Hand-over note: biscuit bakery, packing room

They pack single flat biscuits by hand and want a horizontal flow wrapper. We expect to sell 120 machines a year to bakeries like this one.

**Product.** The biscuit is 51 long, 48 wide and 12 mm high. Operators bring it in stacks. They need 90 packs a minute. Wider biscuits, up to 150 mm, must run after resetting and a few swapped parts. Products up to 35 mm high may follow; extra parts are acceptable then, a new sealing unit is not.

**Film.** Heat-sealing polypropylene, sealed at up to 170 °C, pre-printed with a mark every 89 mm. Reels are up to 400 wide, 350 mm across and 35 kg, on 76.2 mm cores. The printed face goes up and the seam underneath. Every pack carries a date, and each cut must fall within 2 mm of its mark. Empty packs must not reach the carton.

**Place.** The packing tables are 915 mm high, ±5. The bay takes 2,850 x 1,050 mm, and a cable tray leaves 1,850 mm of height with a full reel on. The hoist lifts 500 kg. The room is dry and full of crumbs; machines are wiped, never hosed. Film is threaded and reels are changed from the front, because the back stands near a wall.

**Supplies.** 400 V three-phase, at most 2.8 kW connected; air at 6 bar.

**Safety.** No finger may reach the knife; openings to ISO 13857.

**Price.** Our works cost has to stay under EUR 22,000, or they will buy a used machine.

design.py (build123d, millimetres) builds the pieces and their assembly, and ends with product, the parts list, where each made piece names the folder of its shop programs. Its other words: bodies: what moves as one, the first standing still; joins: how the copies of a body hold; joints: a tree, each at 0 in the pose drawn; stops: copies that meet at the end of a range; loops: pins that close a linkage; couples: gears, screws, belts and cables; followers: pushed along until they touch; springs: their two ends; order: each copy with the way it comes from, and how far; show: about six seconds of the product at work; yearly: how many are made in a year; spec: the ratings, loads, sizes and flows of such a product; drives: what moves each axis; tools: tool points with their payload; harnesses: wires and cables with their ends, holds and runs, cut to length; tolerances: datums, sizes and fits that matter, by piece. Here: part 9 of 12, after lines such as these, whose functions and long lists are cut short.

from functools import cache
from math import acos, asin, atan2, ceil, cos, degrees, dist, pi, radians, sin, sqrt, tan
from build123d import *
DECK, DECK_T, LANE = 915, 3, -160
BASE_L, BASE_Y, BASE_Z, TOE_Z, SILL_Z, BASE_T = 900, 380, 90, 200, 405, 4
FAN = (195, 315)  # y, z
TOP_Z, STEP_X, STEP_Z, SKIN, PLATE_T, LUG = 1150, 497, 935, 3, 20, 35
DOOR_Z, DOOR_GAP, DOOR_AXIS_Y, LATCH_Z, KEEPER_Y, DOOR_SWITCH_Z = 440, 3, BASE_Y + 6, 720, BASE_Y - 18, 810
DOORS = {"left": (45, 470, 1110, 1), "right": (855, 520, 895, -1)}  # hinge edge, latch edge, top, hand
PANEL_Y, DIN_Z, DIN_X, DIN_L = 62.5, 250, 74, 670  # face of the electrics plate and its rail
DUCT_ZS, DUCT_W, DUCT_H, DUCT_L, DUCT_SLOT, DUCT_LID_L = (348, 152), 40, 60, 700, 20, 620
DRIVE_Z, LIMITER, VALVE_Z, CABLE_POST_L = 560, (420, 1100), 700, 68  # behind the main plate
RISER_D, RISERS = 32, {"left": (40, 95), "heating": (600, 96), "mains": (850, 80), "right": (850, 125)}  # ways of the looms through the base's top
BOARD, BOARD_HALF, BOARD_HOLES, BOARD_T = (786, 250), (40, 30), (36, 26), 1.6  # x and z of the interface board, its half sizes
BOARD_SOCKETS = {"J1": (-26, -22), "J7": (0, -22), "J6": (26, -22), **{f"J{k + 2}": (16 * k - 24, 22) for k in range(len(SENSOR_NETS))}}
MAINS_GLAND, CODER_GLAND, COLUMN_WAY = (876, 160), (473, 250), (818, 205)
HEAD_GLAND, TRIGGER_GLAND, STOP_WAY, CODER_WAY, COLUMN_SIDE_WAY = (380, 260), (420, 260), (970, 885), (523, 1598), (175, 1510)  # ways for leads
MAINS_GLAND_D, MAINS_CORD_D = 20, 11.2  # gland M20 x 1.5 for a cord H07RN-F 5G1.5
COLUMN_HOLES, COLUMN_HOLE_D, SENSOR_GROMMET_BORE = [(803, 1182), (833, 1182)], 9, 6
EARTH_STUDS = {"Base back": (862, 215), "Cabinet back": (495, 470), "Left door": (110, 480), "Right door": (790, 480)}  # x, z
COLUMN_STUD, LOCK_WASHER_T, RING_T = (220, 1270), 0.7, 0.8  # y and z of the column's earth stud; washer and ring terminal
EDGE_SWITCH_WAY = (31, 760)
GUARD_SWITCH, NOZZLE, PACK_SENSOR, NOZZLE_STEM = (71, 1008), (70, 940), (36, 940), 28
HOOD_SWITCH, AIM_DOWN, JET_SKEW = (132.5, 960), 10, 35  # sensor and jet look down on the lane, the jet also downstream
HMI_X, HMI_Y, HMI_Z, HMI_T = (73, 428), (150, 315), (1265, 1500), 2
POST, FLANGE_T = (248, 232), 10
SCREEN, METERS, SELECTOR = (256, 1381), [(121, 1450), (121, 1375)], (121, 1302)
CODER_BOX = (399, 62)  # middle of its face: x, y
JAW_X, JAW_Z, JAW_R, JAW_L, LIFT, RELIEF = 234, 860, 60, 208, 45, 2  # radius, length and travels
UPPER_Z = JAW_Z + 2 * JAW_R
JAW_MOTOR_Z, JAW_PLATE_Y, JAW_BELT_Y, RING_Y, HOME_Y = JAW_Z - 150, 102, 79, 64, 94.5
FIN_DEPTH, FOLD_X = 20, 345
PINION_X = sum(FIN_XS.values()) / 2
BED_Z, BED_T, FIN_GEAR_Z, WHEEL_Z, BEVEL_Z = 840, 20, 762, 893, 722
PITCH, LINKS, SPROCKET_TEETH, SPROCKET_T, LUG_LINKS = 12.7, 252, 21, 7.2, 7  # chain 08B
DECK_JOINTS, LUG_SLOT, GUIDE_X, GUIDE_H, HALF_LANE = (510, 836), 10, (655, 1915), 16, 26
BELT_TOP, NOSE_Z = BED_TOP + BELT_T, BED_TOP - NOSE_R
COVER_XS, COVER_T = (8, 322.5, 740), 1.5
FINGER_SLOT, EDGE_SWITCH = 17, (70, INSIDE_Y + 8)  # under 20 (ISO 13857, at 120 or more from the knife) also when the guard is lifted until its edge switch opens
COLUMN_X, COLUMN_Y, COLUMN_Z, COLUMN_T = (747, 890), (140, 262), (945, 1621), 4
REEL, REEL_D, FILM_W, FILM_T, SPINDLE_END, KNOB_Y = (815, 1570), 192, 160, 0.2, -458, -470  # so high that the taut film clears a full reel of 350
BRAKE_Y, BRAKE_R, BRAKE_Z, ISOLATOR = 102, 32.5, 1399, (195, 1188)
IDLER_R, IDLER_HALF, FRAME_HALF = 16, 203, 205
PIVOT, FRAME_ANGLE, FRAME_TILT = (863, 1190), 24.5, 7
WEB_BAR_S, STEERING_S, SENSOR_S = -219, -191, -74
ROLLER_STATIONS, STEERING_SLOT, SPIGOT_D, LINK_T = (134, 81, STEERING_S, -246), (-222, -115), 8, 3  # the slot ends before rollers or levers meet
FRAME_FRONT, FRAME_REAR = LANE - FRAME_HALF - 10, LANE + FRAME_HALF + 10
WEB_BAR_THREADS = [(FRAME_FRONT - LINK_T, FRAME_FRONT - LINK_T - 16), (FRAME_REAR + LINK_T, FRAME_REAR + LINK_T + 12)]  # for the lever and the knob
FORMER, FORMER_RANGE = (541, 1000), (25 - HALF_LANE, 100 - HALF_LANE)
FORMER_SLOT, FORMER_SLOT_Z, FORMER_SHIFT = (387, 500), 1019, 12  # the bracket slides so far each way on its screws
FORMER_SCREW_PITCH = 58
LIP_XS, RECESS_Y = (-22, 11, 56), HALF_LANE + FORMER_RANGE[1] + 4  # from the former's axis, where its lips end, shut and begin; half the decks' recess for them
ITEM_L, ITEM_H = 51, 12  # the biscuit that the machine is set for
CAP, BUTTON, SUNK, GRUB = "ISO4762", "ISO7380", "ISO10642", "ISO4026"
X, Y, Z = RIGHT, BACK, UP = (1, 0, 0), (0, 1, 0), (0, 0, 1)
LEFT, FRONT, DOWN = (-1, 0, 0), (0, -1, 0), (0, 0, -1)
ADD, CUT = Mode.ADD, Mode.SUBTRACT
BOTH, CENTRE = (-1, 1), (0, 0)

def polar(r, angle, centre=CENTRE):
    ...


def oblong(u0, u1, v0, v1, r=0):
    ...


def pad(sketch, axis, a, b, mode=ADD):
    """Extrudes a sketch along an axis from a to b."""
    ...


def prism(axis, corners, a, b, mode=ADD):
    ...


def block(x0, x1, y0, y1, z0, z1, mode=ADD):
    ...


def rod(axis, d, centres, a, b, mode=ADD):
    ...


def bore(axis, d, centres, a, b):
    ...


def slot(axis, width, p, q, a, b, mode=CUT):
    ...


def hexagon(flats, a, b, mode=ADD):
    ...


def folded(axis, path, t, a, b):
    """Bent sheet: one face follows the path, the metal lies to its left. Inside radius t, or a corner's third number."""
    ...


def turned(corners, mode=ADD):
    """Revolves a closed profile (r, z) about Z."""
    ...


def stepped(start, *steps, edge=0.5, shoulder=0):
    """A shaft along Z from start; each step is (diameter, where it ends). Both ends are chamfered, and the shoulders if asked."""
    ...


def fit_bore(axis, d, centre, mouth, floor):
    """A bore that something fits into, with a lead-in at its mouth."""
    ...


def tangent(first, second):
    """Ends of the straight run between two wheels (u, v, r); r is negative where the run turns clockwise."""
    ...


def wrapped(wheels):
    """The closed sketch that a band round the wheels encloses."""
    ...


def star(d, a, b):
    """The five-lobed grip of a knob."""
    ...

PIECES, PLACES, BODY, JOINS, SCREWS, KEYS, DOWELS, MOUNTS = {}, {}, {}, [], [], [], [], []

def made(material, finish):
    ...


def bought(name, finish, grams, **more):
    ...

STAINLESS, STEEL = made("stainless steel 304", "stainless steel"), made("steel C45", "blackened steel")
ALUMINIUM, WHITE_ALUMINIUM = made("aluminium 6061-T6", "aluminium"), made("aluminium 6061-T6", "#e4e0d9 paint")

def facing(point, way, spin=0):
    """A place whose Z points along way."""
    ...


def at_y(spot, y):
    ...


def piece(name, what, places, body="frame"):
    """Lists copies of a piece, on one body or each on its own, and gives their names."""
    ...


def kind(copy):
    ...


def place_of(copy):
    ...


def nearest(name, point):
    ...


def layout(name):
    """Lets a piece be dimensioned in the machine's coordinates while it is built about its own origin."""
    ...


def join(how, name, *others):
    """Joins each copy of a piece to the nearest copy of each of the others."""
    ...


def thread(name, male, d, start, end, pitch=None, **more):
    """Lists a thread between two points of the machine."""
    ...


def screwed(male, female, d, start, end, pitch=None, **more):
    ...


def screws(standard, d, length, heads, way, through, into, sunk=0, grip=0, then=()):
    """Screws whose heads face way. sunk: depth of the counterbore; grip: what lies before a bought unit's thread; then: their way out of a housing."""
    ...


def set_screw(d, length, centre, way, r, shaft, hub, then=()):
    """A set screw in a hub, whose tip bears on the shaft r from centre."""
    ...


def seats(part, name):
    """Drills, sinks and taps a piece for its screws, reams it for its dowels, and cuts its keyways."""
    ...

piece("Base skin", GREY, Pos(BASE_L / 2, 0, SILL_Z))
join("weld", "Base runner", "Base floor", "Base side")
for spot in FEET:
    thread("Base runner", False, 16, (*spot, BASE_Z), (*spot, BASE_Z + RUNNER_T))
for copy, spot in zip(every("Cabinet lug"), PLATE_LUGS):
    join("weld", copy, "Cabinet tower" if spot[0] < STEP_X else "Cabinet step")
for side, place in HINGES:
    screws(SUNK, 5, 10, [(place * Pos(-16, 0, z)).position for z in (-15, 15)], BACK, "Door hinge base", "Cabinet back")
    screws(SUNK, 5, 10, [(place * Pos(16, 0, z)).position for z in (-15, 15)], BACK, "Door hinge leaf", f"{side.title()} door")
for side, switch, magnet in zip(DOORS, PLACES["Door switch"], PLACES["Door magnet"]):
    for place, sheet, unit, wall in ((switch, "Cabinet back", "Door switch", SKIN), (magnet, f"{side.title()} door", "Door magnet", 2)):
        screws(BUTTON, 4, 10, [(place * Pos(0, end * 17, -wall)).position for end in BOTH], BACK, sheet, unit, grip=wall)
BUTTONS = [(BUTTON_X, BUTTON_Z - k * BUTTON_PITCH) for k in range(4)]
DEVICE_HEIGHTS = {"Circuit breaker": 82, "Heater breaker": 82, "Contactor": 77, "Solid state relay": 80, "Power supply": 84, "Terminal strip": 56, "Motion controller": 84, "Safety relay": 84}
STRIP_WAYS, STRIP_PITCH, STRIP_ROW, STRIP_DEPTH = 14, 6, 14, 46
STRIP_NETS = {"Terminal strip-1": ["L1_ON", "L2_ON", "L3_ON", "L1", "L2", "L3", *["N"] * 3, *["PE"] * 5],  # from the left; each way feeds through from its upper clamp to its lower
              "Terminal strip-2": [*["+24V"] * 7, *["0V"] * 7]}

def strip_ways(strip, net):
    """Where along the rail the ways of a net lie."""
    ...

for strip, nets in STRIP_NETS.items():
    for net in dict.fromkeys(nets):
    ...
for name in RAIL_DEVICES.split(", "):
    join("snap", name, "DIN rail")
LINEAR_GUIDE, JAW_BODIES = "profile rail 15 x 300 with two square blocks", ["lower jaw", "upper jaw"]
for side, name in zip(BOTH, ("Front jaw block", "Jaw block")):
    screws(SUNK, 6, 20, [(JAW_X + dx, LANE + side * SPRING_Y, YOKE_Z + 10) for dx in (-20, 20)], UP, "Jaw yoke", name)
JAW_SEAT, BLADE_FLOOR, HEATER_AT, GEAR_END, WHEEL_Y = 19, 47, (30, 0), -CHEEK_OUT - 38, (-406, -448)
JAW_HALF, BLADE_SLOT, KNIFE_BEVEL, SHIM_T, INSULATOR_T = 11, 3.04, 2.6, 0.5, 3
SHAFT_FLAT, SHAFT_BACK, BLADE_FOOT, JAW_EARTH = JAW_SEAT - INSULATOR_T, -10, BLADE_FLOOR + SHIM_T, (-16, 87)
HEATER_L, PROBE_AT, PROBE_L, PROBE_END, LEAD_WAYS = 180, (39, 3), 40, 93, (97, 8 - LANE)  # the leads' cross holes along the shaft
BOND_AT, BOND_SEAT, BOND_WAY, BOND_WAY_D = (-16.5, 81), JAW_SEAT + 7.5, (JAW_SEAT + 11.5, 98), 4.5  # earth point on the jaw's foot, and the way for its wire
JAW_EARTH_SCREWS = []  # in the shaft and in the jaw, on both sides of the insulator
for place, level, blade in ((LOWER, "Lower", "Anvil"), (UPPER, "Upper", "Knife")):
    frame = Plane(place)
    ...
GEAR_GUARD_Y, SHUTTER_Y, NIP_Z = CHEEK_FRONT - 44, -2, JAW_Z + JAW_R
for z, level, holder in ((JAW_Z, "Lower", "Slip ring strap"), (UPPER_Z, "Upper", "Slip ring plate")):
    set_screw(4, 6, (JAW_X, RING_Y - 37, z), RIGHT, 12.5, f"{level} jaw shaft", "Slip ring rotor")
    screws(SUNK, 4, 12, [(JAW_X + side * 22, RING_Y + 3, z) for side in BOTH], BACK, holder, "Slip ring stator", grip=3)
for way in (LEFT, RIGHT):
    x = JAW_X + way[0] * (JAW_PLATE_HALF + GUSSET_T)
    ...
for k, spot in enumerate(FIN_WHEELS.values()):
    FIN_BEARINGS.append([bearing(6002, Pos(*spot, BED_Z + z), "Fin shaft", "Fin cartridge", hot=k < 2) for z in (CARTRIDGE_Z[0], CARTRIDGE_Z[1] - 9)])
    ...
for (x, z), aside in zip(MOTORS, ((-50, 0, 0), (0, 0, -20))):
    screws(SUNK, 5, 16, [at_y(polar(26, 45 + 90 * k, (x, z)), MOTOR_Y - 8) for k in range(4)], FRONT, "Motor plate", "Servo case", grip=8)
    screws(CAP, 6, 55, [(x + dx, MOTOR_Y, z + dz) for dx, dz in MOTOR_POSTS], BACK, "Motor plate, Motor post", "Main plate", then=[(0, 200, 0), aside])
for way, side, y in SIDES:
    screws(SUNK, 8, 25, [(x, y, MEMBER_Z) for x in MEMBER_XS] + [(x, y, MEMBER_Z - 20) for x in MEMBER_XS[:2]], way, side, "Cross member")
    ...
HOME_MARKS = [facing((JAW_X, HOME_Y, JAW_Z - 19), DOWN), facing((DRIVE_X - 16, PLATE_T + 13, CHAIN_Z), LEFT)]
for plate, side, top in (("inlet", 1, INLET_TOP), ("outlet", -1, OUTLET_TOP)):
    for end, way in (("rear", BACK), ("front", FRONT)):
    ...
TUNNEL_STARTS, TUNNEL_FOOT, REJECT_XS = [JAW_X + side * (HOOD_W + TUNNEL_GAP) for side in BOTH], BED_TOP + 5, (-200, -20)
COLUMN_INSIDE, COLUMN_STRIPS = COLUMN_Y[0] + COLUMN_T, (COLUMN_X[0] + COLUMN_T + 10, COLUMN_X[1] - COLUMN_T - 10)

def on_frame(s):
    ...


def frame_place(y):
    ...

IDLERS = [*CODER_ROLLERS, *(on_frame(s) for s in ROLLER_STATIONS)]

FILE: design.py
screws(CAP, 4, 20, [(PLACES["Mark sensor"][0] * Pos(-6, y, 0)).position for y in (-11, -2)], -Plane(frame_place(0)).x_dir, "Sensor bar", "Mark sensor", grip=12)
screwed("Pivot rod", "Clamp lever-1", 8, at_y(PIVOT, FRAME_FRONT - 10), at_y(PIVOT, FRAME_FRONT - 26))
for handle, ends in zip(("Clamp lever-2", "Web bar knob"), WEB_BAR_THREADS):
    screwed("Web bar", handle, SPIGOT_D, *(at_y(on_frame(WEB_BAR_S), y) for y in ends))
screwed("Coder thumb screw", "Coder head", 5, *((PLACES["Coder thumb screw"][0] * Pos(0, 0, z)).position for z in (0, 6)))


# ---- Former: two wings that a right- and left-hand screw moves apart
FORMER_BODIES, TUBE_Y, BLOCK_Y = ["rear wing", "front wing"], (-24, -302), HALF_LANE + 14.5
BLOCKS, FORMER_PINS = [Pos(at_y(FORMER, LANE + side * BLOCK_Y)) for side in (1, -1)], [(-6, 0), (6, 0)]
FORMER_PIN_D, PIN_SLOT_W, PIN_SLOTS = 5, 5.1, [[(side * (BLOCK_Y + end + y), z) for end, (y, z) in zip(FORMER_RANGE, FORMER_PINS)] for side in BOTH]
WING_T, TUBE_W, TUBE_H, CROWN_R, CROWN_T, CROWN_ROD_X = 1.5, 48, ITEM_H + 2, 12, 16, 30
LIP_Z = -WING_T - FILM_T  # the film on the lips lies level with the deck, and has the whole item on it when the lug sinks
CROWN = [(FORMER[0] + dx, DECK + TUBE_H + CROWN_R + dz) for dx, dz in ((85, 10), (50, 0), (-30, 0))]  # centres of its nose, heel and tail
CROWN_TOP = DECK + TUBE_H + CROWN_T


def width_nut():
    with Locations(facing((0, 0, 0), BACK)):
        stepped(-12.5, (27.5, 12.5))
    bore(Y, 12, CENTRE, -12.5, 12.5)
    bore(X, FORMER_PIN_D, FORMER_PINS, -14, -8)


def wing():
    """The rear wing: a wall, a lip that folds the film under the product, and a flange for its block."""
    top, (end, shut, start) = FORMER[1] - 35 - DECK, LIP_XS
    folded(X, [(-23, LIP_Z), (WING_T, LIP_Z), (WING_T, top - WING_T), (27, top - WING_T)], WING_T, -34, 104)
    prism(Z, [(shut, -23), (start, -3), (start, -23)], LIP_Z, 0, CUT)
    prism(Y, [(start, LIP_Z), (start, 4), (78, 4), (104, 28), (104, LIP_Z)], -23, 2, CUT)
    block(-34, end, -23, 2, LIP_Z, 4, CUT)
    block(36, 104, -1, 27, top - 4, top, CUT)


def make_former_bracket():
    with BuildPart() as part:
        with layout("Former bracket"):
            prism(Y, [(374, 999), (580, 999), (580, 1040), (FORMER[0] + 21, 1040, 5), (FORMER[0] + 21, 1115), (FORMER[0] - 21, 1115), (FORMER[0] - 21, 1040, 5), (374, 1040)],
                  -12, 0)  # round inside corners
            slot(Y, 9.5, *((x, FORMER_SLOT_Z) for x in FORMER_SLOT), -12, 0)
        seats(part, "Former bracket")
    return part.part


piece("Former bracket", ALUMINIUM, Pos(at_y(FORMER, 0)))


def make_former_slide():
    with BuildPart() as part:
        prism(Y, oblong(-21, 21, -26, 132, 4), -12, 0)
        slot(Y, 7, (0, 45), (0, 104), -12, 0)
        bore(Y, 8, CENTRE, -12, 0)
        seats(part, "Former slide")
    return part.part


piece("Former slide", STAINLESS, Pos(at_y(FORMER, -12)))


def make_former_tube():
    with BuildPart() as part:
        rod(Y, 40, CENTRE, TUBE_Y[1] - LANE, TUBE_Y[0] - LANE)
        bore(Y, 28, CENTRE, TUBE_Y[1] - LANE, TUBE_Y[0] - LANE)
        for ends in PIN_SLOTS:
            slot(X, PIN_SLOT_W, *ends, -21, 0)
    return part.part


piece("Former tube", STAINLESS, Pos(at_y(FORMER, LANE)))


def make_former_bush():
    with BuildPart() as part:
        turned([(4, -10), (13.04, -10), (14.04, -9), (14.04, 0), (20, 0), (20, 5), (19, 6), (4, 6)])
    return part.part


piece("Former bush", made("acetal (POM)", "white plastic"), facing(at_y(FORMER, TUBE_Y[1]), FRONT))


def make_width_screw():
    with BuildPart() as part:
        stepped(TUBE_Y[1] - 26, (7.95, TUBE_Y[1] + 10.1), (12, LANE - 5), (9, LANE + 5), (12, TUBE_Y[0] - 0.1), (7.95, TUBE_Y[0] + 10))
    return part.part


piece("Width screw", STAINLESS, facing(at_y(FORMER, 0), BACK), "width knob")


def make_right_hand_nut():
    with BuildPart() as part:
        width_nut()
    return part.part


piece("Right hand nut", made("phosphor bronze", "bronze"), BLOCKS[0], "rear wing")


def make_left_hand_nut():
    with BuildPart() as part:
        width_nut()
    return part.part


piece("Left hand nut", made("phosphor bronze", "bronze"), BLOCKS[1], "front wing")


def make_former_block():
    with BuildPart() as part:
        prism(Y, [(-35, -35), (35, -35), (35, 12, 12), (14, 35, 12), (-14, 35, 12), (-35, 12, 12)], -12.5, 12.5)
        fit_bore(Y, 40.1, CENTRE, 12.5, -12.5)
        bore(X, FORMER_PIN_D, FORMER_PINS, -35, 0)
        seats(part, "Former block")
    return part.part


piece("Former block", WHITE_ALUMINIUM, BLOCKS, FORMER_BODIES)


def make_former_pin():
    with BuildPart() as part:
        stepped(0, (FORMER_PIN_D, 26))
    return part.part


piece("Former pin", {"bought": "ISO2338 5x26"},
      [place * facing((-8, *spot), LEFT) for place in BLOCKS for spot in FORMER_PINS], [body for body in FORMER_BODIES for _ in FORMER_PINS])


def make_rear_wing():
    with BuildPart() as part:
        wing()
        seats(part, "Rear wing")
    return part.part


piece("Rear wing", STAINLESS, Pos(FORMER[0], LANE + HALF_LANE, DECK), "rear wing")


def make_front_wing():
    with BuildPart() as part:
        wing()
        mirror(about=Plane.XZ, mode=Mode.REPLACE)
        seats(part, "Front wing")
    return part.part


piece("Front wing", STAINLESS, Pos(FORMER[0], LANE - HALF_LANE, DECK), "front wing")


def make_former_crown():
    # A change part: a shoe between the wings that turns the film down and lays it on the item
    with BuildPart() as part:
        with layout("Former crown"):
            nose, heel, tail = CROWN
            section = [(tail[0], CROWN_TOP - CROWN_T / 2, CROWN_T / 2), (*heel, CROWN_R), (*nose, CROWN_R), (heel[0], CROWN_TOP + 20, -20)]  # flat under its holder, so that it can rise
            pad(wrapped(section), Y, LANE - TUBE_W / 2 + 1, LANE + TUBE_W / 2 - 1)
            bore(Z, 6, (FORMER[0] + CROWN_ROD_X, LANE), CROWN_TOP - 10, CROWN_TOP)
            bore(Z, 5, (FORMER[0] + CROWN_ROD_X, LANE), CROWN_TOP - 12.5, CROWN_TOP)
    return part.part


piece("Former crown", ALUMINIUM, Pos(FORMER[0] + CROWN_ROD_X, LANE, CROWN_TOP))


def make_crown_rod():
    with BuildPart() as part:
        stepped(-8.5, (6, -2), (4.6, 0), (10, 73), edge=0.6)
    return part.part


piece("Crown rod", STAINLESS, PLACES["Former crown"])


def make_crown_holder():
    # Clamped on the tube between the blocks
    with BuildPart() as part:
        prism(Y, [(-28, -26, 20), (CROWN_ROD_X + 13, -26, 6), (CROWN_ROD_X + 13, 28, 6), (-28, 28, 20)], -10, 10)
        fit_bore(Y, 40.1, CENTRE, 10, -10)
        bore(Z, 10.1, (CROWN_ROD_X, 0), -26, 28)
        seats(part, "Crown holder")
    return part.part


piece("Crown holder", WHITE_ALUMINIUM, Pos(at_y(FORMER, LANE)))
thread("Crown rod", True, 6, *((FORMER[0] + CROWN_ROD_X, LANE, CROWN_TOP - z) for z in (2, 8.5)))
thread("Former crown", False, 6, *((FORMER[0] + CROWN_ROD_X, LANE, CROWN_TOP - z) for z in (0, 10)))
set_screw(5, 6, at_y(FORMER, LANE), UP, 20, "Former tube", "Crown holder")
set_screw(5, 6, (FORMER[0] + CROWN_ROD_X, LANE, FORMER[1]), RIGHT, 5, "Crown rod", "Crown holder")


def make_width_knob():
    with BuildPart() as part:
        rod(Z, 20, CENTRE, 0, 18)
        star(40, 18, 34)
        bore(Z, 8, CENTRE, 0, 21)
        seats(part, "Width knob")
    return part.part


piece("Width knob", bought("five-lobe knob 40, bore 8", "black plastic", 30), facing(at_y(FORMER, TUBE_Y[1] - 6.1), FRONT, 90), "width knob")
join("weld", "Former tube", "Former slide")
join("press", "Former bush", "Former tube")
join("press", "Former pin", "Former block")
screws(BUTTON, 8, 25, [(FORMER_SLOT[0] + FORMER_SHIFT + x, -12, FORMER_SLOT_Z) for x in (0, FORMER_SCREW_PITCH)], FRONT, "Former bracket", "Main plate")
screws(BUTTON, 6, 20, [(FORMER[0], TUBE_Y[0], z) for z in (1074, 1101)], FRONT, "Former slide", "Former bracket")
for place, nut, name, hand in zip(BLOCKS, ("Right hand nut", "Left hand nut"), ("Rear wing", "Front wing"), ({}, {"left": True})):
    join("press", nut, *(nearest("Former pin", (place * Pos(0, *spot)).position) for spot in FORMER_PINS))
    screws(BUTTON, 4, 8, [(place * Pos(side * 24, 0, -36.5)).position for side in BOTH], DOWN, name, "Former block")
    thread(nut, False, 12, (place * Pos(0, -12.5, 0)).position, (place * Pos(0, 12.5, 0)).position, **hand)
thread("Width screw", True, 12, at_y(FORMER, LANE + 5), at_y(FORMER, TUBE_Y[0] - 0.1))
thread("Width screw", True, 12, at_y(FORMER, LANE - 5), at_y(FORMER, TUBE_Y[1] + 10.1), left=True)
set_screw(4, 6, at_y(FORMER, TUBE_Y[1] - 15), UP, 3.975, "Width screw", "Width knob")


# ---- The film, from the reel over the idlers into the former, and a finished pack
WEB_SAG, FIN_T = (973, 1700, 400), 0.06
WEB = [(*REEL, REEL_D / 2), (*IDLERS[0], IDLER_R), (*IDLERS[1], IDLER_R), WEB_SAG, (*IDLERS[2], -IDLER_R), (*IDLERS[4], -IDLER_R), (*on_frame(WEB_BAR_S), -7),
       (*IDLERS[5], IDLER_R), *((*spot, -CROWN_R) for spot in (*CROWN[:2], (JAW_X + 70, CROWN[2][1])))]

def make_film_web():
    with BuildPart() as part:
        with layout("Film web"):
            sides = []
            for shift in (0, FILM_T):
                wheels = [(x, z, r + shift - FILM_T * (r < 0)) for x, z, r in WEB]
                sides.append([tangent(a, b) for a, b in zip(wheels, wheels[1:])])
            with BuildSketch(mode=Mode.PRIVATE) as section:
                with BuildLine():
                    for runs in sides:
                        for p, q in runs:
                            Line(p, q)
                        for (p, q), (after, _) in zip(runs, runs[1:]):
                            TangentArc(q, after, tangent=Vector(q) - Vector(p))
                    Line(sides[0][0][0], sides[1][0][0])
                    Line(sides[0][-1][1], sides[1][-1][1])
                make_face()
            pad(section.sketch_local, Y, LANE - FILM_W / 2, LANE + FILM_W / 2)
            for side in BOTH:  # the edges fold in to a tube
                inner, outer = LANE + side * TUBE_W / 2, LANE + side * FILM_W / 2
                prism(X, [(outer, 1080), (inner, 970), (inner, DECK), (outer, DECK)], JAW_X, 660, CUT)
            mouth, end = FORMER[0] + LIP_XS[1], WEB[-1][0]
            block(end, mouth, LANE - TUBE_W / 2, LANE + TUBE_W / 2, DECK, DECK + TUBE_H)
            block(end, mouth, LANE - TUBE_W / 2 + FILM_T, LANE + TUBE_W / 2 - FILM_T, DECK + FILM_T, DECK + TUBE_H - FILM_T, CUT)
            block(FOLD_X, mouth, LANE - FIN_T / 2, LANE + FIN_T / 2, DECK - FIN_DEPTH, DECK + FILM_T)  # the fin, in the wheels' nip
    return part.part


piece("Film web", bought("polypropylene film, threaded", "#dcdee6 plastic", 10, material="PP", prop=True, flexible=True), Pos(at_y(REEL, LANE)))
PACK_L, PACK_X, SEAL_T = LUG_LINKS * PITCH, JAW_X - 135, 0.6


def make_pack():
    # The pillow pack that was cut off one turn of the jaws ago
    end, seal = PACK_L / 2, PACK_L / 2 - JAW_HALF
    half = [(ITEM_L / 2, -ITEM_H / 2, 4), (seal, -SEAL_T / 2), (end, -SEAL_T / 2), (end, SEAL_T / 2), (seal, SEAL_T / 2), (ITEM_L / 2, ITEM_H / 2, 4)]
    with BuildPart() as part:
        prism(Y, half + [(-x, *rest) for x, *rest in half[::-1]], -TUBE_W / 2, TUBE_W / 2)
    return part.part


piece("Pack", bought("wrapped biscuit", "#dcdee6 plastic", 15, material="PP", prop=True), Pos(PACK_X, LANE, BELT_TOP + ITEM_H / 2), "pack")


HARNESSES, FREE_CLAMPS = [], {}
PLUG_LENGTHS = {"screw": 2, "ferrule": 5, "ring": 11, "pluggable": 10, "M8": 30, "D-sub": 34, "M12": 40, "M17": 52}
POWER_Y, CONTROL_Y, FORK, MOUNT_H = PANEL_Y + 17.5, PANEL_Y + 32.5, 30, 6  # looms in the ducts; a branch leaves so far before its end
SPIRAL, SLEEVE, CONDUIT, TIE_PITCH = {"cover": "spiral"}, {"cover": "sleeve"}, {"cover": "conduit 5.5"}, 150
PHASES = (("L1", "brown"), ("L2", "black"), ("L3", "grey"))
BREAKERS = (("drive breaker", "Circuit breaker-1", 18), ("control breaker", "Circuit breaker-2", 18), ("heater breaker", "Heater breaker-1", 8))
STOP_INPUTS = {"left inputs": ("panel stop", "guard", "hood", "guard edge"), "right inputs": ("infeed stop", "right door", "left door")}
SIGNAL_CABLES = {cores: (f"{cores}x0.25 flex cable", d, ("brown", "white", "blue", "black", "grey")) for cores, d in ((2, 3.8), (3, 4), (4, 4.3), (5, 4.7))}  # kind, across, colours
SENSOR_CABLE, SUPPLY_PAIR = ("3x0.25 flex cable", 4.3), ("2x0.5 twisted-pair flex cable", 3.4, ("red", "blue"))
BUS_CABLE, DRIVE_LINK = ("2x0.25 twisted-pair cable", 3.8, ("white", "brown")), ("6x0.14 twisted-pair cable", 4.9, ("green", "yellow", "grey", "white", "brown"))
TRIGGER_CABLE = ("2x0.75 PUR flex cable", 6.4, ("brown", "white"))
HEATER_CABLE, TYPE_K_CABLE = ("3x0.5 PTFE flex cable", 3.6, ("brown", "blue", "green-yellow")), ("2x0.22 PTFE flex thermocouple cable", 2.3, ("green", "white"))
MAINS_CABLE = ("5x1.5 mains cable", MAINS_CORD_D, ("brown", "black", "grey", "blue", "green-yellow"))
SWITCH_CABLE, PROBE_LEAD = ("7x1.5 flex cable", 10.2, ["black"] * 6 + ["green-yellow"]), ("2x0.08 PTFE flex thermocouple cable", 1.7, ("green", "white"))


def sweep_between(p, a, q, b):
    """Points of the easy curve that leaves p along a and reaches q along b."""
    chord = q - p
    h, k = (chord.length / (1.5 + 1.5 * way.dot(chord.normalized())) for way in (a, b))
    return [p * (1 - t) ** 3 + (p + a * h) * (3 * t * (1 - t) ** 2) + (q - b * k) * (3 * t * t * (1 - t)) + q * t ** 3 for t in (n / 12 for n in range(13))]


def spaced(first, last):
    """Places for ties from first to last, evenly and no more than TIE_PITCH apart."""
    gaps = ceil(abs(last - first) / TIE_PITCH)
    return [first + (last - first) * k / gaps for k in range(gaps + 1)]


def clamps(strip, nets, y, z):
    """Pins for so many conductors on the upper or the lower side of a terminal strip: each takes a free clamp of its own net."""
    return {str(k): (FREE_CLAMPS.setdefault((strip, net, z > DIN_Z), strip_ways(strip, net)).pop(0), y, z) for k, net in enumerate(nets, 1)}

class Harness:
    """Ends and holds are named as they are placed; a run's cut length follows from the way that it is led."""

    def __init__(self, name, after="Coder control case-1"):
        self.words, self.stops = {"name": name, "after": after, "ends": {}, "holds": {}, "runs": [], "wires": [], "cables": []}, {}
        HARNESSES.append(self.words)

    def end(self, name, on, at, out, by="ferrule", **more):
        self.words["ends"][name] = {**({"on": nearest(on, at)} if on else {}), "by": by, "at": tuple(at), "out": tuple(out), **more}
        self.stops[name] = Vector(at) + Vector(out) * PLUG_LENGTHS.get(by.split()[0], 0), Vector(out)
        return name

    def ring(self, k, out, layer=0):
        """A ring terminal on an earth stud, between its washer and nut."""
        place = place_of(f"Earth washer-{k}") * Pos(0, 0, LOCK_WASHER_T + layer * RING_T)
        return self.end(f"stud {k}", f"Earth stud-{k}", place.position, out, "ring M6", row=tuple(Plane(place).z_dir))

    def strip(self, side, *nets):
        """An end at the upper (1) or lower (-1) clamps of the mains strip, from its front."""
        pins = clamps("Terminal strip-1", nets, PANEL_Y + STRIP_DEPTH, DIN_Z + side * STRIP_ROW)
        return self.end("strip", "Terminal strip-1", sum(map(Vector, pins.values()), Vector()) / len(pins), BACK, pins=pins)

    def socket(self, ref):
        self.words["ends"][ref] = {"board": "Interface board-1", "ref": ref, "keyed": "coding pegs"}
        self.stops[ref] = (PLACES["Interface board"][0] * Pos(*BOARD_SOCKETS[ref], BOARD_T + 7.7 + PLUG_LENGTHS["pluggable"])).position, Vector(BACK)
        return ref

    def hold(self, at, along, **how):
        name = f"{'tie' if how else 'fork'} {len(self.words['holds']) + 1}"
        self.words["holds"][name], self.stops[name] = {"at": tuple(at), "along": tuple(along), **how}, (Vector(at), Vector(along))
        return name

    def mount(self, wall, spot, normal, along, d, **more):
        """Ties a bundle d across to a mount on a wall."""
        copy, = piece("Tie mount", PIECES["Tie mount"], Plane(spot, x_dir=along, z_dir=normal).location, BODY[nearest(wall, spot)])
        JOINS.append([copy, nearest(wall, spot), "glue"])
        MOUNTS.append({"copy": copy, "on": nearest(wall, spot), "way": normal})
        return self.hold(Vector(spot) + Vector(normal) * (MOUNT_H + d / 2), along, tie=copy, **more)

    def gland(self, spot, name="Cable gland"):
        place = place_of(copy := nearest(name, spot))
        return self.hold((place * Pos(0, 0, 12)).position, Plane(place).z_dir, by=copy)

    def run(self, *way, slack=0, **how):
        """Leads a bundle through ends and holds, and between them through (point, direction) pairs; gives the last."""
        via, marks = [way[0]], [self.stops[mark] if mark in self.stops else (Vector(mark[0]), Vector(mark[1]).normalized()) for mark in way]
        points, length = [], slack
        for first, second, (p, a), (q, b) in zip(way, way[1:], marks, marks[1:]):
            a = -a if first in self.words["holds"] and a.dot(q - p) < 0 else a
            b = -b if second in self.words["ends"] or second in self.words["holds"] and b.dot(q - p) < 0 else b
            curve = sweep_between(p, a, q, b)
            length += (reach := sum((v - u).length for u, v in zip(curve, curve[1:])))
            points += curve[4:9:4] * (reach > (q - p).length + 0.5) + [q]
            if second in self.stops:
                via += [round(length + min(0.5, length / 100)), *([round(v, 1) for v in point] for point in points[:-1]), second]
                points, length = [], slack
        self.words["runs"].append({"via": via, **how})
        return way[-1]

    def comb(self, row, y, *devices, nets, last=()):
        """A trunk in the upper or lower duct with a branch through a slot to each (end, copy, pitch of its terminals); it ends at those named last. Gives its forks.
        Where a device has several blocks of terminals, in tiers of four, a fourth number counts the slots from its middle. nets: those of the pins on the terminal strip."""
        side, duct = 1 - 2 * row, DUCT_ZS[row]
        xs = {name: place_of(copy).position.X + DUCT_SLOT * sum(slots) for name, copy, _, *slots in devices}
        forks = [self.hold((x + DUCT_SLOT, y, duct), X) for name, x in xs.items() if name not in last]
        for (name, copy, pitch, *slots), x in zip(devices, xs.values()):
            fork = min(forks, key=lambda fork: abs(self.stops[fork][0].X - x - DUCT_SLOT))
            hand = 1 if self.stops[fork][0].X > x else -1
            v, z = y + 16 * bool(slots), DIN_Z + side * DEVICE_HEIGHTS[kind(copy)] / 2
            tiers = {"pins": {str(k + 1): (x + pitch * (k % 4 - 1.5), v + 6 * (1.5 - k // 4), z) for k in range(16)}} if slots else {}
            self.end(name, copy, (x, v, z), (0, 0, side), row=X, pitch=pitch, **({"pins": clamps(copy, nets, v, z)} if copy in STRIP_NETS else tiers))
            self.run(name, ((x, y, duct - side * DUCT_W / 2), (0, 0, side)), *[((x + hand * DUCT_SLOT, y, duct), (hand, 0, 0))] * (name in last), fork)
        self.run(*forks, **{"in": f"Wiring duct-{row + 1}"})
        return forks

    def wire(self, net, size, amps, *pins):
        """A wire from pin to pin."""
        self.words["wires"] += [[net, a, b, size, amps] for a, b in zip(pins, pins[1:])]

    def cable(self, what, d, first, second, *cores):
        """cores: (net, pin, pin, colour, amps)"""
        self.words["cables"].append({"kind": what, "d": d, "from": first, "to": second, **({"cores": [[net, str(a), str(b), *rest] for net, a, b, *rest in cores]} if cores else {})})

    def link(self, cable, first, second, amps, *nets):
        """A cable whose cores take the pins in a row, from those named."""
        (what, d, colours), (start, a), (end, b) = cable, first.split("."), second.split(".")
        self.cable(what, d, start, end, *((net, int(a) + k, int(b) + k, colours[k], amps * (net != "PE")) for k, net in enumerate(nets)))


def make_tie_mount():
    with BuildPart() as part:
        block(-10, 10, -10, 10, 0, 2)
        block(-5, 5, -3, 3, 2, MOUNT_H)
        block(-2.6, 2.6, -3, 3, 2, MOUNT_H - 1.8, CUT)
    return part.part


piece("Tie mount", bought("adhesive cable tie mount 20 x 20", "white plastic", 1, material="PA6"), [])


def make_grommet(hole, way, sheet):
    r, inner = hole / 2, way / 2
    with BuildPart() as part:
        turned([(inner, -sheet - 3), (r - 1, -sheet - 3), (r + 0.7, -sheet), (r, -sheet), (r, 0), (r + 3, 0), (r + 3, 2), (inner, 2)])
    return part.part


piece("Grommet", bought("open grommet 32, bore 25", "black rubber", 4, material="rubber EPDM"), [Pos(*spot, SILL_Z) for spot in RISERS.values()])
piece("Column grommet", bought("open grommet 16, bore 12", "black rubber", 2, material="rubber EPDM"), facing((COLUMN_X[0], *COLUMN_SIDE_WAY), LEFT))
piece("Coder grommet", bought("long grommet 16, bore 7.5", "black rubber", 4, material="rubber EPDM"), facing(at_y(CODER_WAY, COLUMN_Y[0]), BACK))
piece("Sensor grommet", bought("open grommet 9, bore 6", "black rubber", 1, material="rubber EPDM"), facing(at_y(COLUMN_HOLES[0], COLUMN_INSIDE), BACK))
join("snap", "Grommet", "Base skin")
join("snap", "Column grommet", "Column")
join("snap", "Coder grommet", "Coder bracket")
join("snap", "Sensor grommet", "Column")


def make_earth_stud():
    with BuildPart() as part:
        turned([(0, 0), (3, 0), (3, 15.4), (2.4, 16), (0, 16)])
    return part.part


def make_earth_washer():
    # Its teeth bite through the paint
    with BuildPart() as part:
        turned(oblong(3.2, 5.5, 0, LOCK_WASHER_T))
        with PolarLocations(5.5, 12):
            Box(2.4, 0.6, 2 * LOCK_WASHER_T, mode=CUT)
    return part.part


def make_earth_nut():
    with BuildPart() as part:
        hexagon(10, 0, 5.2)
        bore(Z, 6, CENTRE, 0, 5.2)
    return part.part


EARTH_PLACES = {**{sheet: facing(at_y(spot, BASE_Y), FRONT) for sheet, spot in EARTH_STUDS.items()}, "Column": facing((COLUMN_X[1], *COLUMN_STUD), LEFT)}
for (sheet, place), wall, rings in zip(EARTH_PLACES.items(), (BASE_T, SKIN, 2, 2, COLUMN_T), (1, 2, 1, 1, 1)):
    stud, = piece("Earth stud", {"bought": "STUD M6x16"}, place, BODY[f"{sheet}-1"])
    piece("Earth washer", bought("toothed lock washer DIN 6798 A 6.4", "zinc steel", 0.4), place * Pos(0, 0, wall), BODY[stud])
    piece("Earth nut", {"bought": "ISO4032 M6"}, place * Pos(0, 0, wall + LOCK_WASHER_T + rings * RING_T) * Rot(0, 0, 30), BODY[stud])
    join("press", stud, sheet)


def riser(name):
    return (*RISERS[name], SILL_Z - BASE_T / 2), UP


def on_main_plate(loom, x, z, along, d):
    return loom.mount("Main plate", (x, PLATE_T, z), BACK, along, d)


def on_post(loom, k, d):
    place = PLACES["Cable post"][k - 1]
    return loom.hold((place * Pos(0, 0, CABLE_POST_L + d / 2)).position, Plane(place).y_dir, tie=f"Cable post-{k}")


def mains_lead():
    lead, nets = Harness("Mains lead"), (*(phase for phase, _ in PHASES), "N", "PE")
    lead.end("supply", None, at_y(MAINS_GLAND, BASE_Y + 50), FRONT, "open")
    lead.run("supply", lead.gland(at_y(MAINS_GLAND, BASE_Y), "Mains gland"), (at_y(MAINS_GLAND, BASE_Y - 20), FRONT), lead.strip(-1, *nets))
    lead.link(MAINS_CABLE, "supply.1", "strip.1", 6, *nets)


def earth_leads():
    """From the terminal strip to the base, and from the cabinet to both doors."""
    bond, (x, z) = Harness("Base earth"), EARTH_STUDS["Base back"]
    bond.run(bond.strip(-1, "PE"), ((x - 40, BASE_Y - 34, z), BACK), bond.ring(1, LEFT))
    bond.wire("PE", "2.5 mm2 green-yellow", 0, "strip.1", "stud 1.1")
    for k, (side, (edge, _, _, hand)) in enumerate(DOORS.items(), 3):
        bond, x, z = Harness(f"{side.title()} door earth"), EARTH_STUDS["Cabinet back"][0], EARTH_STUDS[f"{side.title()} door"][1]
        tie = bond.run(bond.ring(2, Vector(-hand, 0, -2).normalized(), layer=k - 3), ((x - hand * 18, BASE_Y - 9, DOOR_Z - 3), (-hand, 0, -1.5)),
                       *(bond.mount("Cabinet back", (u, BASE_Y - SKIN, SILL_Z + 17), FRONT, X, 3.8) for u in spaced(x - hand * 60, edge + hand * 100)), slack=1)
        bond.run(tie, ((edge + hand * 30, BASE_Y - 60, DOOR_Z + 5), (0, -1, 2)), ((edge + hand * 35, BASE_Y - 25, z), BACK), bond.ring(k, (-hand, 0, 0)))
        bond.wire("PE", "2.5 mm2 flex green-yellow", 0, "stud 2.1", f"stud {k}.1")


def switch_cable():
    """To the main switch and back in a sheath of its own, as it stays live; its earth core goes on to the column."""
    lead, nets = Harness("Main switch"), (*(phase + state for state in ("", "_ON") for phase, _ in PHASES), "PE")
    d, y = SWITCH_CABLE[1], BASE_Y - 105
    lead.strip(1, *nets)
    lead.end("switch", "Main switch", (COLUMN_X[0] + 55, *ISOLATOR), RIGHT, row=Y, pitch=6)
    lead.run("strip", ((740, y, SILL_Z), (1, 0, 2)), *(lead.mount("Cabinet step", (BASE_L - SKIN, y, z), LEFT, Z, d) for z in spaced(620, 760)),
             ((COLUMN_WAY[0] + 10, COLUMN_WAY[1] + 10, STEP_Z - 12), UP), lead.mount("Column", (COLUMN_X[1] - COLUMN_T, 205, 1090), LEFT, Z, d), "switch")
    lead.link(SWITCH_CABLE, "strip.1", "switch.1", 6, *nets)
    bond = Harness("Column earth")
    bond.run(bond.end("switch", "Main switch", (COLUMN_X[0] + 55, ISOLATOR[0] + 8, ISOLATOR[1] + 16), RIGHT), bond.ring(5, DOWN), slack=4)
    bond.wire("PE", "2.5 mm2 green-yellow", 0, "switch.1", "stud 5.1")


def mains_loom():
    """Breakers and contactor, and the supply of the three drives."""
    loom, x = Harness("Mains"), RISERS["mains"][0]
    forks = loom.comb(1, POWER_Y, ("contactor", "Contactor-1", 10), *BREAKERS, ("strip", "Terminal strip-1", STRIP_PITCH),
                      nets=("L1_ON", "L2_ON", "L3_ON", "N", "N", "PE"), last=["contactor"])
    fork = loom.run(forks[-1], ((x - 50, POWER_Y, DUCT_ZS[1]), RIGHT), ((x, POWER_Y, DUCT_ZS[1] + 50), UP), loom.hold((x, POWER_Y, SILL_Z + 15), Z), **SPIRAL)
    for k, place in reversed(list(enumerate(PLACES["Servo drive"]))):
        drive = loom.end(f"drive {k + 1}", "Servo drive", (place.position.X, POWER_Y, DRIVE_Z - 75), DOWN, row=X, pitch=7.5)
        fork = loom.run(fork, loom.hold((place.position.X + FORK, POWER_Y, SILL_Z + 45), X)) if k else fork
        loom.run(fork, drive)
    for k, (phase, colour) in enumerate(PHASES, 1):
        loom.wire(f"{phase}_ON", f"1.5 mm2 {colour}", 6, f"strip.{k}", "heater breaker.1" if phase == "L2" else f"control breaker.{k}", f"drive breaker.{k}")
        loom.wire(f"{phase}_DRIVE", f"1.5 mm2 {colour}", 4.5 if k == 1 else 2.8, f"contactor.{k}", f"drive {k}.1")
    loom.wire("N", "1.5 mm2 blue", 3.5, "strip.4", "heater breaker.2")
    loom.wire("N", "1.5 mm2 blue", 4.5, "strip.5", "drive 3.2", "drive 2.2", "drive 1.2")
    loom.wire("PE", "1.5 mm2 green-yellow", 0, "strip.6", "drive 3.3", "drive 2.3", "drive 1.3")


def heating_loom():
    """From the breakers to the contactor, the power supply, the coder, and through the relays to the temperature limiter."""
    loom, (x, y) = Harness("Heating"), RISERS["heating"]
    forks = loom.comb(0, y, ("supply", "Power supply-1", 8), ("jaw relay", "Solid state relay-1", 10), ("fin relay", "Solid state relay-2", 10), ("contactor", "Contactor-1", 10),
                      *BREAKERS, ("strip", "Terminal strip-1", STRIP_PITCH), nets=("N", "N", "PE", "PE", "PE"), last=["supply", "strip"])
    fork = loom.run(forks[3], ((x, y, DUCT_ZS[0] + DUCT_W / 2), UP), riser("heating"), on_post(loom, 4, 9.6))
    fork = loom.run(fork, *(on_main_plate(loom, *spot, Z, 9.6) for spot in ((535, 650), (495, 770), (458, 880))), loom.hold((445, 34, 990), Z), **SPIRAL)
    loom.run(fork, loom.end("limiter", "Temperature limiter", (LIMITER[0] + 21, 40, LIMITER[1] - 30), DOWN, row=X, pitch=5))
    loom.end("coder", "Coder control case", (CODER_BOX[0] + 45, CODER_BOX[1] + 110, TOP_Z + 60), BACK, "lead")
    loom.run(fork, loom.mount("Cabinet tower", (STEP_X - SKIN, 160, 1060), LEFT, Y, 6), ((*CODER_GLAND, TOP_Z - 15), UP), loom.gland((*CODER_GLAND, TOP_Z)),
             ((*CODER_GLAND, TOP_Z + 28), UP), "coder", **CONDUIT)
    for k, (phase, colour) in enumerate(PHASES, 1):
        loom.wire(f"{phase}_FUSED", f"1.5 mm2 {colour}", 4.5, f"drive breaker.{k}", f"contactor.{k}")
    loom.wire("L_HEAT", "0.75 mm2 brown", 3.5, "heater breaker.1", "fin relay.1", "jaw relay.1", "limiter.1")
    loom.wire("JAW_HEAT", "0.75 mm2 black", 2.2, "jaw relay.2", "limiter.4")
    loom.wire("FIN_HEAT", "0.75 mm2 black", 1.3, "fin relay.2", "limiter.5")
    loom.wire("L_SUPPLY", "0.75 mm2 brown", 0.6, "control breaker.1", "supply.1")
    loom.wire("L_CODER", "0.75 mm2 brown", 0.3, "control breaker.3", "coder.1")
    loom.wire("N_HEAT", "0.75 mm2 blue", 3.5, "heater breaker.2", "limiter.2")
    for k, (load, amps) in enumerate((("supply", 0.6), ("coder", 0.3)), 1):
        loom.wire("N", "0.75 mm2 blue", amps, f"strip.{k}", f"{load}.2")
    for k, load in enumerate(("limiter", "supply", "coder"), 3):
        loom.wire("PE", "0.75 mm2 green-yellow", 0, f"strip.{k}", f"{load}.3")


def sealer_loom():
    """Heaters and thermocouples: one thermocouple of each pair goes to its controller, the other to the limiter."""
    loom, x = Harness("Sealers"), LIMITER[0] - 15
    loom.end("limiter", "Temperature limiter", (x, 45, LIMITER[1] - 30), DOWN, pins={str(k + 1): (x - 4 + 8 * (k // 8), 27.5 + 5 * (k % 8), LIMITER[1] - 30) for k in range(16)})
    upper, lower = (loom.hold((x, 38, z + LIFT / 2 + 25), Z) for z in (UPPER_Z, NIP_Z))
    tie = loom.run("limiter", upper, lower)
    tie = loom.run(tie, on_main_plate(loom, x - 35, NIP_Z + LIFT / 2, X, 7.3))
    tie = loom.run(tie, loom.mount("Slip ring strap", (JAW_X + 18, RING_Y, NIP_Z), FRONT, X, 7.3), slack=4)
    fork = loom.run(tie, loom.hold((JAW_X + 4, RING_Y - 10, NIP_Z), X))
    for k, (z, side) in enumerate(((JAW_Z, 1), (UPPER_Z, -1)), 1):
        u, v = polar(1, side * 120)
        loom.run(fork, loom.end(f"ring {k}", "Slip ring stator", (JAW_X + 28 * u, RING_Y - 16, z + 28 * v), (u, 0, v), "screw", row=Y, pitch=5), slack=RELIEF * (k - 1))
    fork = loom.run(lower, ((PINION_X, PLATE_T, 880), FRONT), ((PINION_X, 0, 880), FRONT),
                    loom.mount("Fin bed", (PINION_X + 3, -45, BED_Z + BED_T), UP, Y, 7.3, after="@fin sealer"), loom.hold((PINION_X + 7, -85, 878), Y))
    for k, place in enumerate(PLACES["Fin brush ring"], 1):
        heater = loom.end(f"fin {k}", "Fin brush ring", (place * Pos(40, 0, 5)).position, RIGHT, "lead")
        loom.run(fork, *[((PINION_X + 7, place.position.Y + 24, 882), FRONT)] * (k - 1), heater, slack=3 * (k - 1))
    fork = loom.run(upper, on_main_plate(loom, 355, 1090, Z, 5), loom.mount("Cabinet tower", (320, 130, TOP_Z - SKIN), DOWN, Y, 5), ((POST[0] + 13, POST[1], TOP_Z - 10), UP), ((POST[0] + 13, POST[1], HMI_Z[0] + 10), UP),
                    ((POST[0] - 20, POST[1] + 40, HMI_Z[0] + 40), LEFT), loom.mount("Panel shell", (165, 280, HMI_Z[0] + HMI_T), UP, X, 5), loom.hold((130, 270, METERS[1][1] - 45), Z), **SLEEVE)
    for k, (load, circuit, amps) in enumerate((("ring", "JAW", 1.1), ("fin", "FIN", 0.65))):
        loom.run(fork, loom.end(f"controller {k + 1}", "Temperature controller", (METERS[k][0], HMI_Y[0] + 60, METERS[k][1] - 12), BACK, row=X, pitch=6))
        for n in range(2):
            loom.link(HEATER_CABLE, f"limiter.{8 * k + 3 * n + 1}", f"{load} {n + 1}.1", amps, f"{circuit}_HEATER", "N_HEAT", "PE")
        loom.link(TYPE_K_CABLE, f"{load} 1.4", f"controller {k + 1}.1", 0, f"{circuit}_TC+", f"{circuit}_TC-")
        loom.link(TYPE_K_CABLE, f"{load} 2.4", f"limiter.{8 * k + 7}", 0, f"{circuit}_LIMIT+", f"{circuit}_LIMIT-")


def jaw_leads(k, place, signal):
    """From a slip ring through the shaft to the end of the jaw."""
    leads = Harness(f"{JAW_BODIES[k].capitalize()} leads", f"Slip ring rotor-{k + 1}")
    at, axes = lambda *point: (place * Pos(*point)).position, Plane(place)
    inner, outer = LEAD_WAYS
    face = RING_Y - 41 - LANE
    leads.end("ring", f"Slip ring rotor-{k + 1}", at(0, 17, face), -axes.z_dir, "screw", pins={str(n + 1): tuple(at(*polar(17, 130 - 20 * n), face)) for n in range(5)})
    branch = leads.run("ring", (at(0, 11, outer), -axes.y_dir), (at(0, 5, outer), -axes.y_dir), (at(0, -1, outer - 6), -axes.z_dir), leads.hold(at(0, 0, inner + 8), axes.z_dir))
    fork = leads.run(branch, (at(7, 0, inner), axes.x_dir), leads.hold(at(JAW_SEAT + 1, 0, inner), axes.x_dir))
    leads.run(fork, leads.end("heater", f"Jaw heater-{k + 1}", at(*HEATER_AT, HEATER_L / 2), axes.z_dir, "lead"))
    leads.run(fork, (at(HEATER_AT[0] + 2, PROBE_AT[1], inner + 4), axes.x_dir), leads.end("probe", f"Jaw thermocouple-{k + 1}", at(*PROBE_AT, PROBE_END), axes.z_dir, "lead"))
    out = (at(SHAFT_BACK, 0, inner) - at(SHAFT_BACK, *JAW_EARTH)).normalized()
    in_shaft, in_jaw = JAW_EARTH_SCREWS[k]
    leads.end("shaft earth", in_shaft, at(SHAFT_BACK - LOCK_WASHER_T, *JAW_EARTH), out, "ring M4", row=tuple(-axes.x_dir))
    leads.run(branch, (at(-6, 0, inner + 1.5), -axes.x_dir), "shaft earth")
    leads.end("jaw earth", in_jaw, at(BOND_SEAT + LOCK_WASHER_T, *BOND_AT), axes.z_dir, "ring M4", row=tuple(axes.x_dir))
    leads.run(fork, (at(*at_y(BOND_WAY, 1.5 - JAW_HALF)), -axes.y_dir), "jaw earth")
    leads.wire("PE", "0.5 mm2 PTFE green-yellow", 0, "ring.3", "jaw earth.1", "shaft earth.1")
    for pin, (net, colour) in enumerate((("JAW_HEATER", "brown"), ("N_HEAT", "blue")), 1):
        leads.wire(net, f"0.5 mm2 PTFE {colour}", 1.1, f"ring.{pin}", f"heater.{pin}")
    leads.link(PROBE_LEAD, "ring.4", "probe.1", 0, f"{signal}+", f"{signal}-")


def panel_branch(loom, start):
    """Up the post, and along the roof of the panel box to both rows of devices."""
    def device(name, on, spot, depth):
        return loom.end(name, on, at_y(spot, HMI_Y[0] + depth), BACK, row=X, pitch=4.5)

    x, y = POST[0] - 5, HMI_Y[0] + 100
    low = loom.run(start, ((130, 171, 1080), (2, 1, 0)), ((x, POST[1], TOP_Z - 10), UP), ((x, POST[1], HMI_Z[0]), UP), loom.hold((x, y - 5, 1310), Z), **SPIRAL)
    loom.run(low, device("screen", "Touchscreen", (SCREEN[0], SCREEN[1] - 30), 36))
    high = loom.run(low, loom.hold((x, y, 1440), Z))
    rows = ((320, 1, [(name, on, spot, 42 + 2 * (name == "panel stop")) for name, on, spot in zip(("start", "stop", "reset", "panel stop"), ["Switch body"] * 3 + ["Emergency stop body"], BUTTONS)]),
            (185, -1, [*((name, "Temperature controller", (u, v + 10), 60) for name, (u, v) in zip(("jaw meter", "fin meter"), METERS)), ("selector", "Switch body", SELECTOR, 42)]))
    for mount_x, side, devices in rows:
        fork = loom.run(high, loom.mount("Panel shell", (mount_x, y, HMI_Z[1] - HMI_T), DOWN, X, 8))
        for k, (name, on, spot, depth) in enumerate(devices):
            if k == 0:
                fork = loom.run(fork, loom.hold((spot[0] - side * FORK, y, HMI_Z[1] - 12), X))
            elif k < len(devices) - 1:
                fork = loom.run(fork, loom.hold((spot[0] + side * 10, y, spot[1] + FORK), Z))
            loom.run(fork, device(name, on, spot, depth))


def left_branch(loom, start):
    """Fan, jaw home sensor, pack sensor, guard and hood switches and the coder's trigger, on the way to the panel."""
    x, y = RISERS["left"]
    wall = lambda z: loom.mount("Cabinet tower", (SKIN, 110, z), RIGHT, Z, 15)
    fork = loom.run(start, ((x + 50, y, DUCT_ZS[1]), LEFT), loom.hold((x, y, DUCT_ZS[1] + 50), Z))
    loom.run(fork, loom.end("fan", "Fan", (BASE_T + 19, FAN[0] - 45, FAN[1] - 60), DOWN, row=X, pitch=5))
    fork = loom.run(fork, loom.hold((x, y, SILL_Z + 10), Z), **SPIRAL)
    posts = [on_post(loom, k, 4.4) for k in (1, 2)]
    loom.run(fork, ((x + FORK, y, SILL_Z + 40), RIGHT), *posts)
    head = loom.mount("Jaw motor plate", (JAW_X + 34, JAW_PLATE_Y, 765), FRONT, X, 4.4)
    loom.run(posts[1], ((JAW_X + 150, PLATE_T + CABLE_POST_L, 670), UP), head)
    loom.run(head, loom.end("jaw home", "Home sensor", (HOME_MARKS[0] * Pos(0, 0, 54)).position, DOWN, "lead"))
    fork = loom.run(fork, ((22, 104, 470), UP), wall(560), wall(680), loom.hold((16, 110, 705), Z), **SPIRAL)
    loom.run(fork, (at_y(EDGE_SWITCH_WAY, PLATE_T + 10), FRONT), (at_y(EDGE_SWITCH_WAY, 0), FRONT),
             *(loom.mount("Cover stay", (COVER_XS[0] + COVER_T + 12, v, EDGE_SWITCH_WAY[1]), RIGHT, Y, 4.4) for v in (-30, -120, -210)),
             loom.end("guard edge", "Edge switch", (*EDGE_SWITCH, TUNNEL_FOOT - 60), DOWN, "M8 4", fitted_in_place=True))
    fork = loom.run(fork, wall(800), **SPIRAL)
    for name, on, spot, plug in (("pack", "Pack sensor", PACK_SENSOR, "M8 3"), ("guard", "Guard switch", GUARD_SWITCH, "M8 4")):
        fork = loom.run(fork, loom.hold((16, 110, spot[1] - 40), Z), **SPIRAL)
        loom.run(fork, loom.end(name, on, at_y(spot, 0), BACK, plug, fitted_in_place=True))
    loom.run(fork, ((60, 110, 992), RIGHT), loom.end("hood", "Hood switch", at_y(HOOD_SWITCH, 0), BACK, "M8 4", fitted_in_place=True))
    loom.end("coder", "Coder control case", (TRIGGER_GLAND[0], CODER_BOX[1] + 110, TOP_Z + 60), BACK, "M12 4", fitted_in_place=True)
    loom.run(fork, loom.mount("Cabinet tower", (SKIN, 190, 1010), RIGHT, Y, TRIGGER_CABLE[1]), ((25, 325, 1030), (0, 1, 1)),
             *(loom.mount("Cabinet tower", (u, 335, TOP_Z - SKIN), DOWN, X, TRIGGER_CABLE[1]) for u in spaced(90, 340)),
             ((TRIGGER_GLAND[0] - 22, 332, TOP_Z - 40), (2, -1, -2)), ((TRIGGER_GLAND[0], 292, TOP_Z - 58), FRONT), ((*TRIGGER_GLAND, TOP_Z - 25), UP), loom.gland((*TRIGGER_GLAND, TOP_Z)), ((*TRIGGER_GLAND, TOP_Z + 28), UP), "coder")
    panel_branch(loom, loom.run(fork, wall(1010), **SPIRAL))


def door_branch(loom, start):
    """Over the right door and down the post to both door switches."""
    x, z = sum(place.position.X for place in PLACES["Door switch"]) / 2, DOORS["right"][2] + 18
    fork = loom.run(start, ((BASE_L - 14, 140, 860), (0, 1, 1)), *(loom.mount("Cabinet step", (BASE_L - SKIN, y, z - 25), LEFT, Y, 7.5) for y in (205, 310)),
                    *(loom.mount("Cabinet back", (u, BASE_Y - SKIN, z), FRONT, X, 7.5) for u in spaced(BASE_L - 80, x + 45)),
                    loom.hold((x, BASE_Y - SKIN - 15, DOOR_SWITCH_Z + 70), Z))
    for side, place in zip(DOORS, PLACES["Door switch"]):
        loom.run(fork, loom.end(f"{side} door", "Door switch", (place * Pos(0, 25, 15)).position, UP, "lead"))
